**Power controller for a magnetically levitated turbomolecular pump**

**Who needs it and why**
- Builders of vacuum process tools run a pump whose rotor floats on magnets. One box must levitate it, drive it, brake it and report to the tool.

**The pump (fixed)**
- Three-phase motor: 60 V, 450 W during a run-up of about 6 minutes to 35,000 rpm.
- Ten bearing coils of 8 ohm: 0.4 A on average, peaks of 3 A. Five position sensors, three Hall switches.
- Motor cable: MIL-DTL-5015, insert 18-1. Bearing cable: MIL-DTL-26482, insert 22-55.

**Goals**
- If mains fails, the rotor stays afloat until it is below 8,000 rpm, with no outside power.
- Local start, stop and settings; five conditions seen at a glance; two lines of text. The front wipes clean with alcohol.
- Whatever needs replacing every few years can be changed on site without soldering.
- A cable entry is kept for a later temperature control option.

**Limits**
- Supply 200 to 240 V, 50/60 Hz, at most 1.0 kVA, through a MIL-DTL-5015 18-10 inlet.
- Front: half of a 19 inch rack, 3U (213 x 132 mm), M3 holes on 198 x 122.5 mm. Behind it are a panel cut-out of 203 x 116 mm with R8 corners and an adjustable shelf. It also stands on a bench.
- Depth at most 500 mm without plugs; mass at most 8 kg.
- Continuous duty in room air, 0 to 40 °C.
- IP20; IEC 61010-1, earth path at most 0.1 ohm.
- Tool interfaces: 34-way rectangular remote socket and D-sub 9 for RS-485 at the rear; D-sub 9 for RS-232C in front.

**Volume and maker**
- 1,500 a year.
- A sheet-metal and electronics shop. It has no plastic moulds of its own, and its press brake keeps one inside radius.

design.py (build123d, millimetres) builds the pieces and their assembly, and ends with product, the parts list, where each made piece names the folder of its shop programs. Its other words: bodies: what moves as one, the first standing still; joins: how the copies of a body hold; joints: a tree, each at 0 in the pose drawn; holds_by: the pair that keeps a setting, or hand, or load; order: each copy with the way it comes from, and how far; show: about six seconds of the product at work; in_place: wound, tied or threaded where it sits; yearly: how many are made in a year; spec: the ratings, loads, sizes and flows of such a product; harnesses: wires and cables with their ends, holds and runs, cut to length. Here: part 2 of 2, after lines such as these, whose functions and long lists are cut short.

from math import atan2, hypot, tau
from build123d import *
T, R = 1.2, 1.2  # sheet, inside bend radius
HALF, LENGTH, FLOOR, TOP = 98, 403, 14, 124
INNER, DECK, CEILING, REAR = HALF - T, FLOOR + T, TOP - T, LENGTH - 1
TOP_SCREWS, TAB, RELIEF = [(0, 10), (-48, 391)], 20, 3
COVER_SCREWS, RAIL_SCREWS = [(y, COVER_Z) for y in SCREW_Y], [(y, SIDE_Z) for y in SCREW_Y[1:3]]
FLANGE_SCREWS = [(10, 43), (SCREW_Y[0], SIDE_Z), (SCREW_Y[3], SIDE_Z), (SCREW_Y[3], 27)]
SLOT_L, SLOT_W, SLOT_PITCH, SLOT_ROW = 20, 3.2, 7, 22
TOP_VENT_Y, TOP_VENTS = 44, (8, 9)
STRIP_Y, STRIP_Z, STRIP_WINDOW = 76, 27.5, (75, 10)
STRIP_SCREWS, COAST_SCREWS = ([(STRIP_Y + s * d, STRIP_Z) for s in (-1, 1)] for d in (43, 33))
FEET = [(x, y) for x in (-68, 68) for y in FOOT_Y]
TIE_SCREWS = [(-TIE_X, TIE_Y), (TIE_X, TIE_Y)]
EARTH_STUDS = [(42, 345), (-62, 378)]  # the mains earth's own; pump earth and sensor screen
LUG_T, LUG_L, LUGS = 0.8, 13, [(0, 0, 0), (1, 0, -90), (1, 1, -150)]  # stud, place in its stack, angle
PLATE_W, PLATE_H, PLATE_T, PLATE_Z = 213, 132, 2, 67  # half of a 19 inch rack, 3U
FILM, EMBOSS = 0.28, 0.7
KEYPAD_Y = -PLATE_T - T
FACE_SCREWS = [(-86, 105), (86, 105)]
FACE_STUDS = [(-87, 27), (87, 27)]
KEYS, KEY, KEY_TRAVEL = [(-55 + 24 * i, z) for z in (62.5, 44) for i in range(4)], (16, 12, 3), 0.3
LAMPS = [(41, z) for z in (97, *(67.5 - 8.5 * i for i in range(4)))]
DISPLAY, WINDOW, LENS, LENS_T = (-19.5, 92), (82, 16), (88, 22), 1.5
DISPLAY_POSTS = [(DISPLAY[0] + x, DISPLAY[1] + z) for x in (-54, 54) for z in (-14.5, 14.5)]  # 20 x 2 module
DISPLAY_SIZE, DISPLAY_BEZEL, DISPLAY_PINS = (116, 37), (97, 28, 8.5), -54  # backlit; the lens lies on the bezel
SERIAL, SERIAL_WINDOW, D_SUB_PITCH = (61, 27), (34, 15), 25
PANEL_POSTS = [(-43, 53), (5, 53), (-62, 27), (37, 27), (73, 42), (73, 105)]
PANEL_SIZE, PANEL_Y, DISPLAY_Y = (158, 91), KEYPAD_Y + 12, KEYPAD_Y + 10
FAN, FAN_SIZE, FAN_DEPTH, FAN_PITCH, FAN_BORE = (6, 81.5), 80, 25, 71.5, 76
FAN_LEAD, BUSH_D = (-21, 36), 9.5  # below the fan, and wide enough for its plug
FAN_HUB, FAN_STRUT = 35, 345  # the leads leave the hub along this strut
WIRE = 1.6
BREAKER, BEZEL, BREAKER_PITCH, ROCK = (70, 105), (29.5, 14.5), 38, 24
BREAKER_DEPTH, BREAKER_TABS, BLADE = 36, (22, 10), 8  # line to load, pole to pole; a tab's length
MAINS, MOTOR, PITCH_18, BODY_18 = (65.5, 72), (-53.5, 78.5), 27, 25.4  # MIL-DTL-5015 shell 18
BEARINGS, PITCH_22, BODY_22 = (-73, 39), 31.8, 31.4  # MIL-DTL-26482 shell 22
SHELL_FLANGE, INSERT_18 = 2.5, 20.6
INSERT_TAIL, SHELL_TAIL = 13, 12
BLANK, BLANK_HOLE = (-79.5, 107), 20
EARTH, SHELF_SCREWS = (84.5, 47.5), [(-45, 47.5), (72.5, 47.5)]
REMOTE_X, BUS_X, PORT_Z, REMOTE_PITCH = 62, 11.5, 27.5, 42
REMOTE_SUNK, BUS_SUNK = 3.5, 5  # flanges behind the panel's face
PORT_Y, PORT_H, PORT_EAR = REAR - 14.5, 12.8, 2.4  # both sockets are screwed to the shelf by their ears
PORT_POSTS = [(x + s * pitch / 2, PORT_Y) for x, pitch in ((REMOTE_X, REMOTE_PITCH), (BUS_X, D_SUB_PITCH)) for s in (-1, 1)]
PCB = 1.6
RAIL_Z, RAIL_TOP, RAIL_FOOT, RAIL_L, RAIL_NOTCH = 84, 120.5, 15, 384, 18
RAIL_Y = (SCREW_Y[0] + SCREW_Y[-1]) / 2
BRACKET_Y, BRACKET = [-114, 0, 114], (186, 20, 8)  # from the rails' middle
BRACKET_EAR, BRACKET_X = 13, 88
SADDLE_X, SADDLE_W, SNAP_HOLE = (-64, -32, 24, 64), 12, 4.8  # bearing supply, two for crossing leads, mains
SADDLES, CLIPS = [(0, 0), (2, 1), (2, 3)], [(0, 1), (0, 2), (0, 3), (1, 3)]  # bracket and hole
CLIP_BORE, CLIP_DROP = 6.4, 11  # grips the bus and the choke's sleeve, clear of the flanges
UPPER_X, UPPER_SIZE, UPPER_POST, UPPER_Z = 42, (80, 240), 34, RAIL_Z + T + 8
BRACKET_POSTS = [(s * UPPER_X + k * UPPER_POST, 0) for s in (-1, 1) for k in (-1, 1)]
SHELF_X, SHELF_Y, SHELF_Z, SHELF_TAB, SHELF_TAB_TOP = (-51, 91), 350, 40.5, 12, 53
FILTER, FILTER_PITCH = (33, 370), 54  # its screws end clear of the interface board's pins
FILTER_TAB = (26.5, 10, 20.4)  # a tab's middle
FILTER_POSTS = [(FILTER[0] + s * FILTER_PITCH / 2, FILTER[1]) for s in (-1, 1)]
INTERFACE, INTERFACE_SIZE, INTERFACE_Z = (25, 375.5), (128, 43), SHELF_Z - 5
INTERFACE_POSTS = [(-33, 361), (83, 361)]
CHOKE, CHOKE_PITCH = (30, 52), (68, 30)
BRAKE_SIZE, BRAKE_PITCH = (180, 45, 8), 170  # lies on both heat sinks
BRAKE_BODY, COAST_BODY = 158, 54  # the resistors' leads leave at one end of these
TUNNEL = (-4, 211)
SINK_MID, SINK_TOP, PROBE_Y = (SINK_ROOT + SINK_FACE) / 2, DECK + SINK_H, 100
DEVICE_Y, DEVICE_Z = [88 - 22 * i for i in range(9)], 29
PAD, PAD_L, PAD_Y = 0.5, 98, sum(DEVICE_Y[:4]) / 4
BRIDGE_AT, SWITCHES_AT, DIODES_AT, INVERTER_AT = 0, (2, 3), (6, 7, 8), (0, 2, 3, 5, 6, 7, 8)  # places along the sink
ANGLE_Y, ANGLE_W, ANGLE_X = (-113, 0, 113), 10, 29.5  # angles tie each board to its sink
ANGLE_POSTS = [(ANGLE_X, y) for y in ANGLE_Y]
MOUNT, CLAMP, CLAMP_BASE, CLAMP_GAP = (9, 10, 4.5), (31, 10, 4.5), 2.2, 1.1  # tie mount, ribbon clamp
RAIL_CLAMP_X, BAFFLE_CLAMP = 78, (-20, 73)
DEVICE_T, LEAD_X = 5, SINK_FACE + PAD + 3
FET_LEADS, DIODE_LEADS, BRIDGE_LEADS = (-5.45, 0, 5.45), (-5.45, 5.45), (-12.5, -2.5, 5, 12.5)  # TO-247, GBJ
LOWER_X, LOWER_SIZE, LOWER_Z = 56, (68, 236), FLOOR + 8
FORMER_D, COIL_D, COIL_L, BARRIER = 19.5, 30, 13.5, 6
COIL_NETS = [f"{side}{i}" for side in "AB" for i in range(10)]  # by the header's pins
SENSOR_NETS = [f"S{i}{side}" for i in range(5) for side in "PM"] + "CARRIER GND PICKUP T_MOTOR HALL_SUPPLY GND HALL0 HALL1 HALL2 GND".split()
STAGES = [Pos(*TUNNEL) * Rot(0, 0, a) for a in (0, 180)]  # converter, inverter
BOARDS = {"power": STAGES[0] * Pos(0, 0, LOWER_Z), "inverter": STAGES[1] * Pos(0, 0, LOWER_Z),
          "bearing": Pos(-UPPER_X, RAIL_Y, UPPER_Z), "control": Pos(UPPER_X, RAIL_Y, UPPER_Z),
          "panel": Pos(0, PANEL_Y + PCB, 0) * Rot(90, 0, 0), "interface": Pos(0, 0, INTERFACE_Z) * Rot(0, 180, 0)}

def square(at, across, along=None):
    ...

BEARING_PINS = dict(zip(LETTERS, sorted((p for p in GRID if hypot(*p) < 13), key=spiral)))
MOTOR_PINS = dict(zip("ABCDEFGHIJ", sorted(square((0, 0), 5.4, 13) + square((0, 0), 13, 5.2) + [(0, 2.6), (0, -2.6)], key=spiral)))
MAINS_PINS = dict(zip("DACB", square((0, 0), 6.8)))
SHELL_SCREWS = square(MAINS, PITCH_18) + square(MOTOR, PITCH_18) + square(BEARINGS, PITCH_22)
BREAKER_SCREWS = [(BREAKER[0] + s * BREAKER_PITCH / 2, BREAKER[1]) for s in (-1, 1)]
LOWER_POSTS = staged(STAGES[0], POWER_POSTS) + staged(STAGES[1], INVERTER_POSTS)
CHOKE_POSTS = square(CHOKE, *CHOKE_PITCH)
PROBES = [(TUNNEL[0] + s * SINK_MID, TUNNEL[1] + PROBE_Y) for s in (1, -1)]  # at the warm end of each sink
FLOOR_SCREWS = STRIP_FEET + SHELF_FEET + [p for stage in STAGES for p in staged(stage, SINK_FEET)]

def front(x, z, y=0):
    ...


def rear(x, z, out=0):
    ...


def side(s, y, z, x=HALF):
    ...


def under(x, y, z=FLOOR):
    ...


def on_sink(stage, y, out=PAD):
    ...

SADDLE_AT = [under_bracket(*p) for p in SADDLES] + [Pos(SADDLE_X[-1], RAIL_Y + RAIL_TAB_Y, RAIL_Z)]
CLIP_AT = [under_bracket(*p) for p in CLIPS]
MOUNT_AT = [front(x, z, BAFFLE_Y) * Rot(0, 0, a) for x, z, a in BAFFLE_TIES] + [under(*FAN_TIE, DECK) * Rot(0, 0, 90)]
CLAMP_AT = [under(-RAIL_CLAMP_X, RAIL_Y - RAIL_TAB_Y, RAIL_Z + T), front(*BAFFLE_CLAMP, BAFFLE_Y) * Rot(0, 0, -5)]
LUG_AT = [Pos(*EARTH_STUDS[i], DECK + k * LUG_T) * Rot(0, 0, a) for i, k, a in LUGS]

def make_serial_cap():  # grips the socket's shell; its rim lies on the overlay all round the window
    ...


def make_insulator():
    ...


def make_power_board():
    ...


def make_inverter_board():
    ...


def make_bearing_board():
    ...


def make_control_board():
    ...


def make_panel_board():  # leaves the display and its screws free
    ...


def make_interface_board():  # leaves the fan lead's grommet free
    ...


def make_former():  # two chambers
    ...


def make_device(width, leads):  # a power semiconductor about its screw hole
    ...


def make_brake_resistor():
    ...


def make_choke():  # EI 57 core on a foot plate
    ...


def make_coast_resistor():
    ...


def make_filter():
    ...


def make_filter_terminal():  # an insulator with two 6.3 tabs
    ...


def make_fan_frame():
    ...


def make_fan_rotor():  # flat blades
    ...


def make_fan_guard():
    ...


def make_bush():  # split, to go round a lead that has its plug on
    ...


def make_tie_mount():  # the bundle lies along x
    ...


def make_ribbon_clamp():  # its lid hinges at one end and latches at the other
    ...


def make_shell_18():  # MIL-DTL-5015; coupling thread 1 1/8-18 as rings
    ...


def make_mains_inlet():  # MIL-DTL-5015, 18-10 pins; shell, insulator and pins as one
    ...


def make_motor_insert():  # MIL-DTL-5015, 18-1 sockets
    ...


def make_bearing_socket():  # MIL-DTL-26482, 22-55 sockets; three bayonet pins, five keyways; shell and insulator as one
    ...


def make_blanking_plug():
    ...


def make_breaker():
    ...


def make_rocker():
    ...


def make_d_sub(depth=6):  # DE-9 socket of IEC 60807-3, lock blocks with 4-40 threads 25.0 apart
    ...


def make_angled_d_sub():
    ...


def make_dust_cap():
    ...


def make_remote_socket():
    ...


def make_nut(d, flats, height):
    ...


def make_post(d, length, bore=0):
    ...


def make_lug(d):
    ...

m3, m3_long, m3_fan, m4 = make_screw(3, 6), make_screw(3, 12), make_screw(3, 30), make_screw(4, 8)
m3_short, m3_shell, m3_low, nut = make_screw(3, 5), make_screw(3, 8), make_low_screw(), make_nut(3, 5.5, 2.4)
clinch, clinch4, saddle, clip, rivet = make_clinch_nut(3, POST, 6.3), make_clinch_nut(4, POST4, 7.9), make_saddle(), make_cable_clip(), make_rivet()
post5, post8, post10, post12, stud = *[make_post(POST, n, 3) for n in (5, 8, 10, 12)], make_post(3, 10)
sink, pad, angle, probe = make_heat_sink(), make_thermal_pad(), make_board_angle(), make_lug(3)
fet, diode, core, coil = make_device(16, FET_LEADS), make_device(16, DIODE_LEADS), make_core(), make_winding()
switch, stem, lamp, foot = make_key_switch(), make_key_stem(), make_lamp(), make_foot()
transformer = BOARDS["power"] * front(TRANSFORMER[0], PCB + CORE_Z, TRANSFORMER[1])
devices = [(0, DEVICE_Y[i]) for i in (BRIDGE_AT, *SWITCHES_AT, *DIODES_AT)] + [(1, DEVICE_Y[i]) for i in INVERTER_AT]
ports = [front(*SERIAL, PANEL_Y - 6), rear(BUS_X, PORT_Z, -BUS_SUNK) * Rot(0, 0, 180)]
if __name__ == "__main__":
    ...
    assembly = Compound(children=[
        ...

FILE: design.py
        *[front(*p, KEYPAD_Y + 5.4) * lamp for p in LAMPS[:4]],  # Green lamp
        front(*LAMPS[4], KEYPAD_Y + 5.4) * lamp,  # Red lamp-1
        ports[0] * make_d_sub(),  # Serial socket-1
        ports[1] * make_angled_d_sub(),  # Angled serial socket-1
        ports[0] * make_serial_cap(),  # Serial cap-1
        ports[1] * make_dust_cap(),  # Dust cap-1
        BOARDS["panel"] * make_panel_board(),  # Panel board-1
        BOARDS["power"] * make_power_board(),  # Power board-1
        BOARDS["inverter"] * make_inverter_board(),  # Inverter board-1
        BOARDS["bearing"] * make_bearing_board(),  # Bearing board-1
        BOARDS["control"] * make_control_board(),  # Control board-1
        BOARDS["interface"] * make_interface_board(),  # Interface board-1
        STAGES[0] * Pos(0, 0, DECK) * make_insulator(),  # Insulator-1
        *[stage * Pos(0, 0, DECK) * sink for stage in STAGES],  # Heat sink
        *[on_sink(i, y, 0) * pad for i in (0, 1) for y in (-PAD_Y, PAD_Y)],  # Thermal pad
        *[stage * Pos(0, y) * angle for stage in STAGES for y in ANGLE_Y],  # Board angle
        *[Pos(*p, SINK_TOP) * Rot(0, 0, 90) * probe for p in PROBES],  # Sink thermistor
        on_sink(0, DEVICE_Y[BRIDGE_AT]) * make_device(30, BRIDGE_LEADS),  # Bridge rectifier-1
        *[on_sink(0, DEVICE_Y[i]) * fet for i in SWITCHES_AT],  # Converter transistor
        *[on_sink(0, DEVICE_Y[i]) * diode for i in DIODES_AT],  # Power diode
        *[on_sink(1, DEVICE_Y[i]) * fet for i in INVERTER_AT],  # Inverter transistor
        transformer * make_former(),  # Coil former-1
        *[transformer * Rot(0, a, 0) * core for a in (0, 180)],  # Ferrite core
        transformer * Rot(0, 180, 0) * Pos(0, 0, BARRIER / 2) * coil,  # Primary winding-1
        transformer * Pos(0, 0, BARRIER / 2) * coil,  # Secondary winding-1
        Pos(*TUNNEL, SINK_TOP) * make_brake_resistor(),  # Brake resistor-1
        Pos(*CHOKE, LOWER_Z) * make_choke(),  # Mains choke-1
        side(1, STRIP_Y, STRIP_Z, INNER - T) * make_coast_resistor(),  # Run-down resistor-1
        Pos(*FILTER, SHELF_Z) * make_filter(),  # Mains filter-1
        *[Pos(*FILTER, SHELF_Z) * Rot(0, 0, a) * make_filter_terminal() for a in (0, 180)],  # Filter terminal
        rear(*FAN) * make_fan_frame(),  # Fan frame-1
        rear(*FAN) * make_fan_rotor(),  # Fan rotor-1
        rear(*FAN, FAN_DEPTH) * make_fan_guard(),  # Fan guard-1
        rear(*FAN_LEAD) * make_bush(),  # Grommet-1
        rear(*MAINS) * make_mains_inlet(),  # Mains inlet-1
        rear(*MOTOR) * make_shell_18(),  # Motor socket-1
        rear(*MOTOR) * make_motor_insert(),  # Motor socket insert-1
        rear(*BEARINGS) * make_bearing_socket(),  # Bearing socket-1
        rear(*BLANK) * make_blanking_plug(),  # Blanking plug-1
        rear(*BREAKER) * make_breaker(),  # Breaker-1
        rear(*BREAKER) * Rot(0, -ROCK / 2, 0) * make_rocker(),  # Rocker-1
        rear(REMOTE_X, PORT_Z, -REMOTE_SUNK) * Rot(0, 0, 180) * make_remote_socket(),  # Remote socket-1
        *[Pos(*p, FLOOR) * make_post(4, 10) for p in EARTH_STUDS],  # Earth stud
        *[place * make_lug(4) for place in LUG_AT],  # Earth lug
        *[Pos(*p, DECK + k * LUG_T) * make_post(8, 0.5, 4.3) for k, p in enumerate(EARTH_STUDS, 1)],  # Lock washer
        *[Pos(*p, DECK + k * LUG_T + 0.5) * make_nut(4, 7, 3.2) for k, p in enumerate(EARTH_STUDS, 1)],  # Earth nut
        rear(*EARTH, -T) * Rot(180, 0, 0) * clinch4,  # Earth clinch nut-1
        rear(*EARTH) * m4,  # Earth screw-1
        *[Pos(*p, DECK) * clinch4 for p in FEET],  # Foot nut
        *[front(*p, T) * Rot(180, 0, 0) * clinch4 for p in FACE_SCREWS],  # Face nut
        *[place * saddle for place in SADDLE_AT],  # Wire saddle
        *[place * clip for place in CLIP_AT],  # Cable clip
        *[place * make_tie_mount() for place in MOUNT_AT],  # Tie mount
        *[place * make_ribbon_clamp() for place in CLAMP_AT],  # Ribbon clamp
        *[Pos(*p, FLOOR) * post8 for p in LOWER_POSTS + CHOKE_POSTS],  # Floor standoff
        *[Pos(x, RAIL_Y + y, RAIL_Z + T) * post8 for y in BRACKET_Y for x, _ in BRACKET_POSTS],  # Bracket standoff
        *[under(*p, SHELF_Z) * post5 for p in INTERFACE_POSTS + PORT_POSTS],  # Shelf standoff
        *[front(*p, KEYPAD_Y) * Rot(180, 0, 0) * post10 for p in DISPLAY_POSTS],  # Display standoff
        *[front(*p, KEYPAD_Y) * Rot(180, 0, 0) * post12 for p in PANEL_POSTS],  # Panel standoff
        *[front(*p, KEYPAD_Y) * Rot(180, 0, 0) * stud for p in FACE_STUDS],  # Face stud
        *[under(s * BRACKET_X, RAIL_Y + y, RAIL_Z) * clinch for s in (-1, 1) for y in BRACKET_Y],  # Clinch nut
        *[under(*p, SHELF_Z - T) * clinch for p in FILTER_POSTS],  # Clinch nut
        *[front(*p, T) * Rot(180, 0, 0) * nut for p in FACE_STUDS],  # Nut
        *[side(1, *p, INNER - T - 1) * Rot(180, 0, 0) * nut for p in COAST_SCREWS],  # Nut
        *[front(*p, KEYPAD_Y - FILM) * m4 for p in FACE_SCREWS],  # Face screw
        *[under(*p, FLOOR - 4) * m4 for p in FEET],  # Foot screw
        *[under(*p) * m3 for p in FLOOR_SCREWS],  # Floor screw
        *[under(*p, FLOOR - T) * m3_low for p in TIE_SCREWS],  # Binding screw
        *[side(s, *p) * m3 for s in (-1, 1) for p in COVER_SCREWS],  # Cover screw
        *[Pos(*p, TOP) * m3_low for p in TOP_SCREWS],  # Binding screw
        *[side(s, *p) * m3 for s in (-1, 1) for p in RAIL_SCREWS],  # Rail screw
        *[side(s, *p) * m3 for s in (-1, 1) for p in FLANGE_SCREWS],  # Side screw
        *[side(1, *p) * m3 for p in STRIP_SCREWS],  # Side screw
        *[side(1, *p, INNER) * m3 for p in COAST_SCREWS],  # Resistor screw
        *[Pos(*p, LOWER_Z + 1.5) * m3_shell for p in CHOKE_POSTS],  # Choke screw
        *[on_sink(i, y, T) * m3_shell for i in (0, 1) for y in ANGLE_Y],  # Sink screw
        *[Pos(*p, SINK_TOP + 1.5) * m3_shell for p in square(TUNNEL, 2 * SINK_MID, BRAKE_PITCH)],  # Sink screw
        *[Pos(*p, SINK_TOP + 0.8) * m3 for p in PROBES],  # Thermistor screw
        *[stage * under(*p, LOWER_Z) * m3 for stage in STAGES for p in ANGLE_POSTS],  # Angle screw
        *[rear(*p) * m3 for p in SHELF_SCREWS + BREAKER_SCREWS],  # Rear screw
        *[rear(*p, SHELL_FLANGE) * m3_shell for p in SHELL_SCREWS],  # Flange screw
        *[rear(*p, FAN_DEPTH + WIRE) * m3_fan for p in square(FAN, FAN_PITCH)],  # Fan screw
        *[Pos(*p, SHELF_Z + 1) * m3_short for p in FILTER_POSTS],  # Filter screw
        *[on_sink(*p, PAD + DEVICE_T) * m3_long for p in devices],  # Device screw
        *[Pos(s * BRACKET_X, RAIL_Y + y, RAIL_Z + 2 * T) * m3 for s in (-1, 1) for y in BRACKET_Y],  # Bracket screw
        *[Pos(*p, LOWER_Z + PCB) * m3 for p in LOWER_POSTS],  # Lower screw
        *[Pos(x, RAIL_Y + y, UPPER_Z + PCB) * m3 for y in BRACKET_Y for x, _ in BRACKET_POSTS],  # Upper screw
        *[under(*p, INTERFACE_Z - PCB) * m3 for p in INTERFACE_POSTS],  # Interface screw
        *[under(*p, INTERFACE_Z - PCB - PORT_EAR) * m3_shell for p in PORT_POSTS],  # Socket screw
        *[front(*p, DISPLAY_Y + PCB) * Rot(180, 0, 0) * m3 for p in DISPLAY_POSTS],  # Display screw
        *[front(*p, PANEL_Y + PCB) * Rot(180, 0, 0) * m3 for p in PANEL_POSTS],  # Panel screw
    ])

ABOVE, BELOW, AHEAD, BEHIND, LEFT, RIGHT = (0, 0, 1), (0, 0, -1), (0, -1, 0), (0, 1, 0), (-1, 0, 0), (1, 0, 0)


def n(name, first, last=None):
    """Copies 1 to first, or first to last."""
    return [f"{name}-{i}" for i in (range(first, last + 1) if last else range(1, first + 1))]


def put(copies, way=ABOVE, travel=130):
    return {"put": [copies] if isinstance(copies, str) else copies, "from": way, "travel": travel}


def made(material, finish, *names, **more):
    return {name: {"folder": name.lower().replace(" ", "_"), "material": material, "finish": finish, **more} for name in names}


def bought(what, finish, *names, **more):
    return {name: {"bought": what, "finish": finish, **more} for name in names}


def screws(d, length, *uses):
    pitch, washer = {3: (0.5, 0.5), 4: (0.7, 0.8)}[d]
    return bought(f"pan head screw M{d}x{length}, cross recess, with captive spring washer", "nickel steel", *[f"{use} screw" for use in uses], material="steel",
                  threads=[{"male": True, "d": d, "pitch": pitch, "from": [0, 0, 0], "to": [0, 0, washer - length]}])


def joined(copies, to, how):
    return [[copy, to, how] for copy in copies]


CASE_OPEN, BRACKETS_IN, BOARDS_IN = "Earth nut-2", "Bracket screw-1", "Upper screw-1"  # the steps after which it is fitted
JACKET = 16  # the sensor cable's jacket ends this far beyond its outer ties


def spot(place, *point):
    return tuple(round(v, 2) for v in (place * Pos(*point)).position)


def way(place, *direction):
    return spot(Rot(*place.orientation), *direction)


def behind(at, depth, dx=0):
    return at[0] + dx, REAR - depth, at[1]


def header(board, ref, **more):
    return {"board": f"{board} board-1", "ref": ref, **more}


def coded(board, ref, pole):
    """A 7.62 screw plug for 400 V and 12 A, its wires in ferrules."""
    return header(board, ref, keyed=f"coding key on pole {pole}")


def end(on, by, at, out, **more):
    return {"on": on, "by": by, "at": at, "out": out, **more}


def cups(on, at, tail, contacts, used):
    """Solder cups of a receptacle, each under a shrink sleeve. It is wired on the bench, and its tail fed in through its hole."""
    pins = {pin: spot(rear(*at, -tail), *contacts[pin]) for pin in used}
    return end(on, "solder", [round(sum(v) / len(v), 2) for v in zip(*pins.values())], AHEAD, pins=pins)


def ring(k):
    place = LUG_AT[k - 1]
    return end(f"Earth stud-{LUGS[k - 1][0] + 1}", "ring M4", spot(place, LUG_L, 0, 2), way(place, 1, 0, 0), drawn=f"Earth lug-{k}")


def in_saddle(k, d, down, post=1):
    """A bundle d across, tied to one post of a saddle once the brackets are in."""
    place = SADDLE_AT[k - 1]
    return {"tie": f"Wire saddle-{k}", "at": spot(place, post * (SADDLE_W - d) / 2, 0, -down), "along": way(place, 0, 1, 0), "after": BRACKETS_IN}


def clipped(k):
    place = CLIP_AT[k - 1]
    return {"by": f"Cable clip-{k}", "at": spot(place, 0, 0, -CLIP_DROP), "along": way(place, 0, 1, 0), "after": BRACKETS_IN}


def tied(k, d, **more):
    place = MOUNT_AT[k - 1]
    return {"tie": f"Tie mount-{k}", "at": spot(place, 0, 0, -MOUNT[2] - d / 2), "along": way(place, 1, 0, 0), **more}


def clamped(k):
    place = CLAMP_AT[k - 1]
    return {"by": f"Ribbon clamp-{k}", "at": spot(place, 0, 0, -CLAMP_BASE - CLAMP_GAP / 2), "along": way(place, 0, 1, 0), "row": way(place, -1, 0, 0)}


def wires(a, b, size, nets, colours, amps, pins=None):
    """One wire a net, from pin 1 of a onward."""
    return [[net, f"{a}.{i + 1}", f"{b}.{pins[i] if pins else i + 1}", f"{size} {colour}", amps]
            for i, (net, colour) in enumerate(zip(nets.split(), colours.split()))]


def run(*via, **how):
    return {"via": via, **how}


def harness(name, after, ends, holds, runs, **conductors):
    return {"name": name, "after": after, "ends": ends, "holds": holds, "runs": runs, **conductors}


def ribbon(name, after, ways, amps, a, b, *via, **holds):
    return harness(f"{name} ribbon", after, {"a": a, "b": b}, holds, [run("a", *via, "b", dressed=True)],
                   cables=[{"kind": f"ribbon {ways}-way", "from": "a", "to": "b", "amps": amps}])


def mains_wiring():
    """5 A at 200 V, guarded by the 7.5 A breaker: inlet, breaker, filter, choke, power board. Push-on terminals are fully insulated."""
    size, lead, amps = "AWG16 600 V", "AWG18 600 V", 5
    inlet, earth = (cups("Mains inlet-1", MAINS, SHELL_TAIL, MAINS_PINS, used) for used in ("AB", "D"))
    line, load = (end("Breaker-1", "spade 6.3", behind(BREAKER, T + BREAKER_DEPTH + BLADE / 2, s * BREAKER_TABS[0] / 2), AHEAD,
                      row=ABOVE, pitch=BREAKER_TABS[1]) for s in (-1, 1))
    can, (x, y, z) = Pos(*FILTER, SHELF_Z), FILTER_TAB
    feed = end("Filter terminal-1", "spade 6.3", spot(can, x, 0, z), RIGHT, row=BEHIND, pitch=2 * y)
    live, neutral = (end("Filter terminal-2", "flag 6.3", spot(can, -x, s * y, z), AHEAD) for s in (1, -1))
    choke = end("Mains choke-1", "lead", spot(Pos(*CHOKE, LOWER_Z), 14, 16, 39), ABOVE, row=RIGHT, pitch=4)
    return [
        harness("Mains inlet", CASE_OPEN, {"inlet": inlet, "breaker": line}, {}, [run("inlet", 76, (63, 355, 78), (59, 341, 92), "breaker")],
                wires=wires("breaker", "inlet", size, "L_IN N_IN", "brown blue", amps, "AB")),
        harness("Mains earth", "Earth nut-1", {"inlet": {**earth, "after": CASE_OPEN}, "stud": ring(1)}, {},  # bolted to the bare chassis, soldered to the inlet later
                [run("inlet", 100, (69, 358, 68), (70, 346, 52), (68, 345, 28), "stud")], wires=[["PE", "inlet.D", "stud.1", f"{size} green-yellow"]]),
        harness("Switched mains", CASE_OPEN, {"breaker": load, "filter": feed}, {}, [run("breaker", 82, (75, 343, 92), (75, 346, 78), (87, 358, 68), "filter")],
                wires=wires("breaker", "filter", size, "L_SW N_SW", "brown blue", amps)),
        harness("Filtered mains", CASE_OPEN, {"choke": choke, "board": coded("Power", "J1", 1), "live": live, "neutral": neutral},
                {"c3": clipped(3), "c4": clipped(4), "s4": in_saddle(4, 6.4, 9), "s3": in_saddle(3, 3, 11), "t4": tied(4, 3), "t5": tied(5, 3.2)},
                [run("choke", 43, (57, 76, 71), "c3", 115, "c4", 58, "s4", cover="sleeve"), run("s4", 70, (64, 300, 74), "board"),
                 run("s4", 58, (68, 295, 79), "s3", 47, (60, 338, 71), "t4", 65, (6, 350, 70), "live"), run("board", 52, (58, 335, 62), "t5", 38, "neutral")],
                wires=[["L_FILTERED", "live.1", "choke.1", f"{lead} brown", amps], ["L", "choke.2", "board.1", f"{lead} brown", amps],
                       ["N", "neutral.1", "board.2", f"{size} blue", amps]])]

def power_wiring():
    """The 60 V side. Leads cross above the mouth of the fin tunnel, ahead of the brake resistor."""
    brake = end("Brake resistor-1", "lead", (TUNNEL[0], TUNNEL[1] - BRAKE_BODY / 2, SINK_TOP + 5), AHEAD, row=RIGHT, pitch=6)
    coast = end("Run-down resistor-1", "lead", (INNER - T - 5.5, STRIP_Y + COAST_BODY / 2, STRIP_Z + 4), BEHIND, row=ABOVE, pitch=3)
    return [
        harness("Bus", CASE_OPEN,  # the run-down resistor's own leads are tied in with it
                {"source": coded("Power", "J2", 2), "bus": coded("Inverter", "J1", 2), "halt": header("Power", "J3"), "link": header("Inverter", "J7"),
                 "resistor": coast, "coast": header("Inverter", "J4")}, {"c1": clipped(1), "c2": clipped(2)},
                [run("source", 50, "c2", 57, (-4, 95, 78), "c1", 50, "bus", cover="ties"), run("halt", 55, "c2"), run("c1", 78, (-64, 88, 60), "link"),
                 run("resistor", 100, (86, 114, 44), (60, 112, 59), "c2", cover="twisted"), run("c1", 70, (-55, 104, 72), "coast", cover="twisted")],
                wires=wires("source", "bus", "AWG16", "BUS GND", "red black", 9) + wires("halt", "link", "AWG24", "HOLD HALT", "orange yellow", 0.03)
                + wires("coast", "resistor", "AWG20 silicone", "COAST_FUSED COAST", "grey grey", 1)),
        harness("Brake resistor", CASE_OPEN, {"resistor": brake, "board": coded("Inverter", "J3", 1)}, {},
                [run("resistor", 75, (-20, 116, 74), (-42, 109, 66), "board", cover="twisted")],
                wires=wires("board", "resistor", "AWG18 silicone", "DUMP BRIDGE", "white white", 3)),
        harness("Bearing supply", CASE_OPEN,
                {"inverter": header("Inverter", "J5", keyed="label"), "bearing": header("Bearing", "J1", keyed="label", after=BOARDS_IN)},
                {"s1": in_saddle(1, 3.8, 15, -1)}, [run("inverter", 55, "s1", 78, (-67, 76, 78), (-63, 82, 108), "bearing", cover="twisted")],
                wires=[["COILS>BUS", "inverter.1", "bearing.1", "AWG20 red", 1.4], ["GND", "inverter.2", "bearing.2", "AWG20 black", 1.8],
                       ["+24V", "inverter.3", "bearing.3", "AWG20 yellow", 0.4]])]


def pump_wiring():
    """Coils take the bearing socket's upper half and sensors its lower half, each twisted pair on two neighbouring cups."""
    coil_cups, sensor_cups = "D B X W A p U m T R Y C r q V AA n z S k".split(), "F b H G c t d u J e v w K f g x L M N h".split()
    coils, sensors = (cups("Bearing socket-1", BEARINGS, SHELL_TAIL, BEARING_PINS, used) for used in (coil_cups, sensor_cups))
    phases, earth = (cups("Motor socket insert-1", MOTOR, INSERT_TAIL, MOTOR_PINS, used) for used in ("ABC", "D"))
    colours = "brown red orange yellow green blue violet grey pink black"
    paired = [*range(1, 14), 20, *range(15, 20), 14]  # carrier, pickup and Hall supply each have a return of their own
    cores = [[SENSOR_NETS[pin - 1], str(pin), cup, "white" if i % 2 else colours.split()[i // 2], 0.05] for i, (pin, cup) in enumerate(zip(paired, sensor_cups))]
    tails = [[net, f"{a}.{pin}", f"{b}.{pin}", f"AWG28 {colour}", amps]
             for net, first, last, colour, amps in cores for a, b, pin in (("board", "top", first), ("foot", "socket", last))]
    ties = {f"t{k}": tied(k, 6.4) for k in (1, 2, 3)}
    top = {"by": "strip", "at": spot(Pos(*ties["t1"]["at"]), JACKET, 0, 0), "along": LEFT}
    foot = {"by": "strip", "at": spot(Pos(*ties["t3"]["at"]), 0, 0, -JACKET), "along": BELOW}
    return [
        harness("Motor", CASE_OPEN, {"board": header("Inverter", "J2", fitted_in_place=True), "socket": phases}, {},
                [run("board", 83, (-52, 335, 66), "socket", cover="twisted")], wires=wires("board", "socket", "AWG16", "W V U", "black white red", 7.5, "CBA")),
        harness("Pump earth", CASE_OPEN, {"socket": earth, "stud": ring(2)}, {},
                [run("socket", 90, (-56, 360, 60), (-62, 352, 32), "stud")], wires=[["PE", "socket.D", "stud.1", "AWG16 green-yellow"]]),
        harness("Bearing coils", CASE_OPEN, {"board": header("Bearing", "J2", after=BOARDS_IN), "socket": coils}, {"t6": tied(6, 7, after=BOARDS_IN)},
                [run("board", 42, (-47, 334, 116), "t6"), run("t6", 90, (-71, 353, 97), (-69, 361, 80), (-72, 370, 55), "socket", cover="ties")],
                wires=wires("board", "socket", "AWG22 PTFE", " ".join(COIL_NETS), colours + " white" * 10, 0.4, coil_cups)),
        harness("Bearing sensors", CASE_OPEN, {"board": header("Control", "J5", after=BOARDS_IN), "socket": sensors, "stud": ring(3), "top": top, "foot": foot}, ties,
                [run("board", 45, (34, 334, 112), "top"), run("top", JACKET, "t1", cover="shrink"), run("t1", 39, "t2", 69, "t3"),
                 run("t3", JACKET, "foot", cover="shrink"), run("foot", 55, "socket"), run("foot", 47, (-84, 354, 22), "stud")],
                cables=[{"kind": "20x0.08 screened twisted-pair cable", "d": 6.3, "from": "top", "to": "foot", "cores": cores}],
                wires=tails + [["SCREEN", "foot.screen", "stud.1", "AWG22 green"]])]  # earthed at the socket's end only


def cooling_wiring():
    """The fan's leads lie side by side on its wide strut, and go on in a sleeve through the grommet."""
    strut, rim = rear(*FAN, FAN_DEPTH + 0.1) * Rot(0, 0, FAN_STRUT), FAN_SIZE / 2 + 4
    fan = end("Fan frame-1", "lead", spot(strut, FAN_HUB / 2, 0, 0), way(strut, 1, 0, 0), row=way(strut, 0, -1, 0), pitch=1.5)
    probes = {f"probe{k}": end(f"Sink thermistor-{k}", "lead", (x, y + LUG_L, SINK_TOP + 2), BEHIND, row=RIGHT, pitch=1.2) for k, (x, y) in enumerate(PROBES, 1)}
    return [
        harness("Fan", "Grommet-1", {"fan": fan, "board": header("Inverter", "J6")}, {"sleeve": {"at": spot(strut, rim, 0, -6), "along": AHEAD}, "t7": tied(7, 3.6)},
                [run("fan", 31, spot(strut, rim, 0, 0), "sleeve", cover="bonded", dressed=True),
                 run("sleeve", 113, (-36.3, 412, 68), (-36.3, 411, 39), (-21, 411, 37), (-21, 394, 35), (-47, 386, 22), "t7", cover="sleeve", dressed=True),
                 run("t7", 70, (-50, 346, 28), (-66, 335, 40), "board")],
                wires=wires("board", "fan", "AWG24", "FAN GND FAN_OK", "red black yellow", 0.1)),
        harness("Thermistors", CASE_OPEN, {"board": header("Inverter", "J8"), **probes}, {"s2": in_saddle(2, 2.2, 12, -1)},
                [run("probe1", 54, (6, 329, 70), (-16, 319, 74), "s2", cover="twisted"), run("probe2", 26, (-21, 329, 71), (-22, 321, 74), "s2"),
                 run("s2", 78, (-62, 314, 74), "board", cover="twisted")],
                wires=wires("probe1", "board", "AWG26 PTFE", "T_CONV GND", "white black", 0.001)
                + wires("probe2", "board", "AWG26 PTFE", "T_SINK GND", "blue black", 0.001, "34"))]


def ribbons():
    """AWG28 at 1.27 pitch, folded so that the stripe meets pin 1 at both ends."""
    low, level, high = 88, 106.5, 118  # under the upper boards, at their plugs, and in a loop over these
    display = end("Display-1", "IDC 16", (DISPLAY[0] + DISPLAY_PINS, DISPLAY_Y + PCB + 8.5, DISPLAY[1]), BEHIND, row=BELOW, exit=RIGHT)
    return [
        ribbon("Bearing", BOARDS_IN, 26, 0.2, header("Control", "J1", exit=RIGHT), header("Bearing", "J3", exit=LEFT),
               74, (20, 183, level), (20, 183, high), (-20, 183, high), (-20, 183, level)),
        ribbon("Inverter", BRACKETS_IN, 20, 0.01, header("Control", "J2", exit=RIGHT, after=BOARDS_IN), header("Inverter", "J9", exit=RIGHT),
               176, (20, 119, level), (20, 119, high), (0, 119, high), (0, 119, low), (-RAIL_CLAMP_X, 119, low), "clamp",
               124, (-RAIL_CLAMP_X, 184, low), (-58, 184, low), (-62, 188, 35), clamp=clamped(1)),
        ribbon("Interface", BOARDS_IN, 16, 0.2, header("Control", "J3", exit=LEFT), header("Interface", "J1", exit=AHEAD),
               160, (-13.5, 297, level), (-17, 338, level), "clamp", 49, (-20.8, 338, 64), (-23, 361, 47), clamp=clamped(2)),
        ribbon("Panel", BOARDS_IN, 8, 0.1, header("Control", "J4", exit=AHEAD), header("Panel", "J1", exit=ABOVE), 94, (62, 76, level), (62, 50, 114), (62, 22, 114)),
        ribbon("Display", "Panel screw-1", 16, 0.04, header("Panel", "J2", exit=RIGHT), display, 82, (-50, 22, 52), (-50, 22, 92))]


PAINT = "#dddbd3 paint"
FRONT_UNITS = n("Key switch", 8) + n("Green lamp", 4) + ["Red lamp-1", "Serial socket-1"]
CONVERTER = ["Bridge rectifier-1"] + n("Converter transistor", 2) + n("Power diode", 3)
KEYPAD_POSTS = n("Display standoff", 4) + n("Panel standoff", 6) + n("Face stud", 2)
FLOOR_POSTS = n("Floor standoff", len(LOWER_POSTS + CHOKE_POSTS)) + n("Earth stud", 2)

product = {
    "name": "Turbomolecular pump power controller",
    "yearly": 1500,
    "pieces": {
        **made("steel DC01", PAINT, "Chassis", "Cover", "Left side", "Right side", "Side strip"),
        **made("galvanised steel DX51D", "zinc steel", "Rail", "Cross bracket", "Shelf", "Keypad plate", "Board angle"),
        **made("aluminium 5052-H32", PAINT, "Front plate"),
        **made("PET", "#cfcdc4 plastic", "Overlay", flexible=True),  # clear film, printed on its back except before the lamps
        **made("LDPE", "#27384a plastic", "Serial cap"),
        **made("polyester film", "white plastic", "Warning label", "Rating label", "Approval label", "Port label"),
        **made("PC", "clear", "Lens"),
        **made("PC V0", "black plastic", "Insulator", "Baffle"),
        **made("silicone", "grey rubber", "Thermal pad"),  # ceramic-filled, on glass cloth and self-adhesive
        **made("aluminium 6063-T6", "aluminium", "Heat sink"),
        **made("copper winding", "copper", "Primary winding", "Secondary winding"),
        **made("FR4", "green plastic", *[f"{name.title()} board" for name in BOARDS]),
        **bought("coil former ETD49, two chambers", "black plastic", "Coil former", material="PBT-GF30 V0"),
        **bought("ferrite core half ETD49, N87, gapped 0.2", "dark grey plastic", "Ferrite core", material="ferrite", grams=62),
        **bought("bridge rectifier GBJ1506, 600 V 15 A, loss 6 W", "black plastic", "Bridge rectifier", grams=7),
        **bought("MOSFET TO-247, 600 V 26 A, gate charge 36 nC, loss 4 W", "black plastic", "Converter transistor", grams=6),
        **bought("fast diode TO-247, 300 V 30 A, loss 5 W", "black plastic", "Power diode", grams=6),
        **bought("MOSFET TO-247, IRFP4321 150 V, gate charge 71 nC, loss 2 W", "black plastic", "Inverter transistor", grams=6),
        **bought("flat aluminium-clad brake resistor 22 ohm, 180 x 45 x 8, 200 W on a heat sink, with thermal cut-out and silicone leads", "aluminium", "Brake resistor", grams=150),
        **bought("flat metal-clad resistor 10 ohm, 74 x 16 x 7, 20 W short duty, with thermal cut-out and silicone leads", "aluminium", "Run-down resistor", grams=20),
        **bought("mains choke 2.2 mH 6 A, EI 57, with double-insulated leads, loss 4 W", "dark grey paint", "Mains choke", grams=480),
        **bought("ring-lug thermistor 10k for M3, with leads", "nickel steel", "Sink thermistor", grams=0.8),
        **bought("mains filter 250 V 6 A, chassis type with tabs", "nickel steel", "Mains filter", grams=90),
        **bought("mains filter 250 V 6 A, chassis type with tabs", "black plastic", "Filter terminal", material="PBT-GF30 V0"),
        **bought("fan 80 x 25, 24 V 2.4 W, with stall signal", "black plastic", "Fan frame", "Fan rotor", material="PBT-GF30 V0"),
        **bought("wire fan guard 80 mm", "chrome", "Fan guard", material="steel"),
        **bought("split snap-in cable grommet for a 9.5 mm hole", "black plastic", "Grommet", material="PA6"),
        **bought("snap-in rivet for a 4.8 mm hole", "black plastic", "Baffle rivet", material="PA6"),
        **bought("snap-in wire saddle for a 4.8 mm hole", "white plastic", "Wire saddle", material="PA6"),
        **bought("snap-in stand-off cable clip, 6.4 mm bundle, for a 4.8 mm hole", "white plastic", "Cable clip", material="PA6"),
        **bought("snap-in cable tie mount for a 4.8 mm hole", "white plastic", "Tie mount", material="PA6"),
        **bought("snap-in flat cable clamp, to 20 ways, for a 4.8 mm hole", "white plastic", "Ribbon clamp", material="PA6"),
        **bought("snap-in blanking plug for a 20 mm hole", "black plastic", "Blanking plug", material="PA6"),
        **bought("mains inlet receptacle MS3102A18-10P, 250 V", "#3b3d35 paint", "Mains inlet", grams=35),
        **bought("receptacle MS3102A18-1S", "#3b3d35 paint", "Motor socket", grams=28),
        **bought("receptacle MS3102A18-1S", "#b9834a plastic", "Motor socket insert", grams=14),
        **bought("receptacle MS3112E22-55S", "#3b3d3d paint", "Bearing socket", grams=50),
        **bought("two-pole rocker switch and circuit breaker 250 V 7.5 A", "black plastic", "Breaker", grams=55,
                 threads=[{"male": False, "d": 3, "pitch": 0.5, "from": [x, 0, -T], "to": [x, 0, -T - 4]} for x in (-BREAKER_PITCH / 2, BREAKER_PITCH / 2)]),
        **bought("two-pole rocker switch and circuit breaker 250 V 7.5 A", "black plastic", "Rocker", grams=3),
        **bought("D-sub 9 board socket with lock blocks", "brass", "Serial socket", grams=10),
        **bought("D-sub 9 right-angle board socket with lock blocks and screw ears", "brass", "Angled serial socket", grams=12),
        **bought("dust cap for a D-sub 9 socket", "#27384a plastic", "Dust cap", material="LDPE"),
        **bought("34-way rectangular right-angle board socket with screw ears", "#1f5590 plastic", "Remote socket", grams=15),
        **bought("character LCD module 20 x 2, backlit, 5 V 0.2 W, with ribbon header", "#4f6b4a plastic", "Display", grams=40),
        **bought("tactile switch 12 x 12 x 12.5, 1.3 N", "black plastic", "Key switch", "Key stem", grams=1),
        **bought("green 3 mm LED, long leads", "#7fb56a plastic", "Green lamp", grams=0.2),
        **bought("red 3 mm LED, long leads", "#c0584a plastic", "Red lamp", grams=0.2),
        **bought("screw-on rubber foot 22 x 14 with steel washer", "black rubber", "Foot", material="rubber"),
        **bought("crimp ring terminal M4", "brass", "Earth lug", material="brass"),
        **bought("toothed lock washer M4", "zinc steel", "Lock washer", material="steel"),
        **bought("STUD M4x10", "zinc steel", "Earth stud"),
        **bought("STUD M3x10", "zinc steel", "Face stud"),
        **bought("ISO4032 M4", "zinc steel", "Earth nut"),
        **bought("ISO4032 M3", "zinc steel", "Nut"),
        **bought("CLINCH M4", "zinc steel", "Earth clinch nut", "Foot nut", "Face nut"),
        **bought("CLINCH M3", "zinc steel", "Clinch nut"),
        **bought("STANDOFF M3x5", "zinc steel", "Shelf standoff"),
        **bought("STANDOFF M3x8", "zinc steel", "Floor standoff", "Bracket standoff"),
        **bought("STANDOFF M3x10", "zinc steel", "Display standoff"),
        **bought("STANDOFF M3x12", "zinc steel", "Panel standoff"),
        **bought("binding head screw M3x6, cross recess", "nickel steel", "Binding screw", material="steel",
                 threads=[{"male": True, "d": 3, "pitch": 0.5, "from": [0, 0, 0], "to": [0, 0, -6]}]),
        **screws(3, 6, "Floor", "Cover", "Rail", "Side", "Resistor", "Rear", "Bracket", "Lower", "Upper", "Interface", "Display", "Panel", "Angle", "Thermistor"),
        **screws(3, 5, "Filter"), **screws(3, 8, "Flange", "Choke", "Sink", "Socket"), **screws(3, 12, "Device"), **screws(3, 30, "Fan"),
        **screws(4, 8, "Face", "Foot", "Earth"),
    },
    "bodies": {"case": ["Chassis-1"], "rotor": ["Fan rotor-1"], "rocker": ["Rocker-1"],
               **{f"stem {i}": [f"Key stem-{i}"] for i in range(1, 9)}},
    "joins": [
        *joined(FLOOR_POSTS + ["Earth clinch nut-1"] + n("Foot nut", 4) + n("Face nut", 2), "Chassis-1", "press"),
        *joined(KEYPAD_POSTS, "Keypad plate-1", "press"),
        *joined(n("Shelf standoff", 6) + n("Clinch nut", 7, 8), "Shelf-1", "press"),
        *[[f"Clinch nut-{i + 1}", f"Rail-{i // 3 + 1}", "press"] for i in range(6)],
        *[[f"Bracket standoff-{i + 1}", f"Cross bracket-{i // 4 + 1}", "press"] for i in range(12)],
        ["Serial cap-1", "Serial socket-1", "press"], ["Dust cap-1", "Angled serial socket-1", "press"],  # soft caps, tighter than drawn, that pull off by hand
        *[[f"Thermal pad-{i + 1}", f"Heat sink-{i // 2 + 1}", "glue"] for i in range(4)],
        *[[f"Wire saddle-{k}", f"Cross bracket-{i + 1}", "snap"] for k, (i, _) in enumerate(SADDLES, 1)],
        *[[f"Cable clip-{k}", f"Cross bracket-{i + 1}", "snap"] for k, (i, _) in enumerate(CLIPS, 1)],
        ["Wire saddle-4", "Rail-2", "snap"], ["Ribbon clamp-1", "Rail-1", "snap"], *joined(n("Tie mount", 6) + ["Ribbon clamp-2"], "Baffle-1", "snap"),
        *joined(["Blanking plug-1", "Grommet-1", "Tie mount-7"] + n("Baffle rivet", 2), "Chassis-1", "snap"), *joined(["Insulator-1"] + n("Port label", 2), "Chassis-1", "glue"),
        *joined(["Keypad plate-1", "Lens-1"], "Overlay-1", "glue"),
        *joined(n("Warning label", 5), "Cover-1", "glue"), ["Warning label-6", "Left side-1", "glue"],
        *joined(["Warning label-7", "Rating label-1", "Approval label-1"], "Right side-1", "glue"),
        *joined(["Primary winding-1", "Secondary winding-1"] + n("Ferrite core", 2), "Coil former-1", "glue"),  # varnish; wire ends are soldered to the pins
        [*n("Ferrite core", 2), "glue"], ["Coil former-1", "Power board-1", "glue"],
        *joined(FRONT_UNITS, "Panel board-1", "solder"),
        *joined(["Angled serial socket-1", "Remote socket-1"], "Interface board-1", "solder"),
        *joined(CONVERTER + ["Coil former-1"], "Power board-1", "solder"), *joined(n("Inverter transistor", 7), "Inverter board-1", "solder"),
    ],
    "joints": [
        {"name": "fan", "type": "hinge", "on": "case", "moves": "rotor", "at": [FAN[0], REAR + FAN_DEPTH / 2, FAN[1]], "axis": BEHIND},
        {"name": "power", "type": "hinge", "on": "case", "moves": "rocker", "at": [BREAKER[0], REAR, BREAKER[1]], "axis": ABOVE, "range": [0, ROCK],
         "holds_by": ["Rocker-1", "Breaker-1"]},
        *[{"name": f"key {i}", "type": "slide", "on": "case", "moves": f"stem {i}", "at": [x, PANEL_Y - 3, z], "axis": BEHIND, "range": [0, KEY_TRAVEL]}
          for i, (x, z) in enumerate(KEYS, 1)],
    ],
    "harnesses": mains_wiring() + power_wiring() + pump_wiring() + cooling_wiring() + ribbons(),
    "order": [
        {"put": ["Chassis-1"]}, put(FLOOR_POSTS, BELOW), put(n("Foot nut", 4)), put(["Earth clinch nut-1"], AHEAD, 20), put(n("Face nut", 2), BEHIND, 20),
        put(n("Foot", 4), BELOW), put(n("Foot screw", 4), BELOW), put("Earth lug-1"), put("Lock washer-1"), put("Earth nut-1"), put("Tie mount-7"),
        {"group": "strip", "steps": [put("Side strip-1"), put("Run-down resistor-1", LEFT), put(n("Resistor screw", 2), RIGHT), put(n("Nut", 3, 4), LEFT)]},
        {"put": ["@strip"], "path": [[0, 0, 30], [-10, 0, 0], [0, 0, 100]]}, put(n("Floor screw", 2), BELOW),
        put(["Insulator-1", "Mains choke-1", "Baffle-1"]), put(n("Choke screw", 4) + n("Baffle rivet", 2)),
        {"group": "transformer", "steps": [put("Coil former-1"), *[{"put": [f"{w} winding-1"], "in_place": "wound"} for w in ("Primary", "Secondary")],
                                           put("Ferrite core-1", AHEAD), put("Ferrite core-2", BEHIND)]},
        {"group": "converter", "steps": [put("Heat sink-1"), put(n("Thermal pad", 2) + n("Board angle", 3), RIGHT), put(n("Sink screw", 3), RIGHT),
                                         put("Power board-1", BELOW), put(n("Angle screw", 3), BELOW), put("@transformer"),
                                         put(CONVERTER), put(n("Device screw", 6), RIGHT)]},
        {"group": "inverter", "steps": [put("Heat sink-2"), put(n("Thermal pad", 3, 4) + n("Board angle", 4, 6), LEFT), put(n("Sink screw", 4, 6), LEFT),
                                        put("Inverter board-1", BELOW), put(n("Angle screw", 4, 6), BELOW),
                                        put(n("Inverter transistor", 7)), put(n("Device screw", 7, 13), LEFT)]},
        put("@converter"), put("@inverter"), put(n("Lower screw", len(LOWER_POSTS))), put(n("Floor screw", 5, 8), BELOW),
        put(["Brake resistor-1"] + n("Sink thermistor", 2)), put(n("Sink screw", 7, 10) + n("Thermistor screw", 2)),
        put(["Fan frame-1", "Fan rotor-1"], BEHIND), put("Fan guard-1", BEHIND), put(n("Fan screw", 4), BEHIND), put("Grommet-1", AHEAD, 20),
        {"group": "interface", "steps": [put("Interface board-1"), put(["Angled serial socket-1", "Remote socket-1"], BELOW)]},
        {"group": "shelf", "steps": [put("Shelf-1"), put(n("Shelf standoff", 6)), put(n("Clinch nut", 7, 8), BELOW), put(["Mains filter-1"] + n("Filter terminal", 2)),
                                     put(n("Filter screw", 2)), {"put": ["@interface"], "path": [[0, 0, -2], [0, 70, 0]]},
                                     put(n("Interface screw", 2) + n("Socket screw", 4), BELOW)]},
        {"put": ["@shelf"], "path": [[0, -4, 0], [0, 0, 6], [0, -12, 0], [0, 0, 130]]}, put(n("Floor screw", 3, 4), BELOW), put(n("Rear screw", 2), BEHIND),
        {"put": ["Breaker-1", "Rocker-1"], "path": [[0, -12, 0], [0, 0, 50]]}, put(n("Rear screw", 3, 4), BEHIND),
        put(n("Tie mount", 6) + ["Ribbon clamp-2"], BEHIND, 8),
        put(["Motor socket-1", "Motor socket insert-1"], BEHIND), put(["Mains inlet-1", "Bearing socket-1", "Blanking plug-1", "Earth screw-1"], BEHIND), put(n("Flange screw", 12), BEHIND),
        *[put(copy, travel=15) for copy in ("Earth lug-2", "Earth lug-3", "Lock washer-2", "Earth nut-2")],
        {"group": "panel", "steps": [put("Panel board-1"), put(FRONT_UNITS + n("Key stem", 8), AHEAD)]},
        {"group": "keypad", "steps": [put("Keypad plate-1"), put(KEYPAD_POSTS, AHEAD), put("Overlay-1", AHEAD), put("Lens-1", BEHIND), put("Display-1", BEHIND),
                                      put(n("Display screw", 4), BEHIND), put("@panel", BEHIND), put(n("Panel screw", 6), BEHIND)]},
        put("Front plate-1", AHEAD), put("@keypad", AHEAD), put(n("Face screw", 2), AHEAD), put(n("Nut", 2), BEHIND, 10),
        {"group": "left", "steps": [put("Rail-1"), put(n("Clinch nut", 3), BELOW, 20), put("Ribbon clamp-1"), put("Left side-1", LEFT), put(n("Rail screw", 2), LEFT)]},
        {"group": "right", "steps": [put("Rail-2"), put(n("Clinch nut", 4, 6) + ["Wire saddle-4"], BELOW, 20), put("Right side-1", RIGHT), put(n("Rail screw", 3, 4), RIGHT)]},
        put("@left", LEFT), put(n("Side screw", 4), LEFT), put("@right", RIGHT), put(n("Side screw", 5, 10), RIGHT), put(n("Binding screw", 2), BELOW),
        *[step for i, clips in enumerate((["Wire saddle-1"] + n("Cable clip", 3), ["Cable clip-4"], n("Wire saddle", 2, 3))) for step in (
            {"group": f"bracket {i}", "steps": [put(f"Cross bracket-{i + 1}"), put(n("Bracket standoff", 4 * i + 1, 4 * i + 4) + clips, BELOW)]},
            {"put": [f"@bracket {i}"], "path": [[0, 0, 3], [0, -6, 0], [0, 0, 100]]})],
        put(n("Bracket screw", 6)), put(["Bearing board-1", "Control board-1"]), put(n("Upper screw", 12)),
        put("Cover-1"), put(n("Cover screw", 4), LEFT), put(n("Cover screw", 5, 8), RIGHT), put(n("Binding screw", 3, 4) + n("Warning label", 5)),
        put("Warning label-6", LEFT), put(["Warning label-7", "Rating label-1", "Approval label-1"], RIGHT), put("Serial cap-1", AHEAD), put(["Dust cap-1"] + n("Port label", 2), BEHIND),
    ],
    "show": [{"move": {"power": ROCK}, "seconds": 0.6}, {"light": True, "seconds": 0.6}, {"move": {"key 1": KEY_TRAVEL}, "seconds": 0.3},
             {"move": {"key 1": 0}, "seconds": 0.3}, {"move": {"fan": 2160}, "seconds": 3.6, "steady": True}],
    "spec": {"size": [PLATE_W, None, PLATE_H], "ip": 20, "range_c": [0, 40], "grams": 6200,
             "volts": 230, "watts": 1000,  # the rating is 200 to 240 V and 1.0 kVA, which is about 570 W here
             "rpm": 35000,  # the speed of the pump that it drives; its own fan runs near 3,000
             "flows": [{"of": "air", "in": [SLOT_ROW / 2, TOP_VENT_Y, CEILING - 2], "out": [FAN[0], REAR, FAN[1] + 27]}],
             "mates": [["Front plate-1", "half-width 3U panel", [0, 0, PLATE_Z], BEHIND], ["Chassis-1", "holes 71.5"],
                       *[[copy, standard, behind(at, 0), BEHIND] for copy, standard, at in (
                           ("Mains inlet-1", "MIL-DTL-5015 18-10P", MAINS), ("Motor socket-1", "MIL-DTL-5015 18-1S", MOTOR),
                           ("Bearing socket-1", "MIL-DTL-26482 22-55S", BEARINGS), ("Angled serial socket-1", "D-sub 9", (BUS_X, PORT_Z)),
                           ("Remote socket-1", "34-way rectangular plug", (REMOTE_X, PORT_Z)))],
                       ["Serial socket-1", "D-sub 9", [SERIAL[0], KEYPAD_Y, SERIAL[1]], AHEAD]]},
}
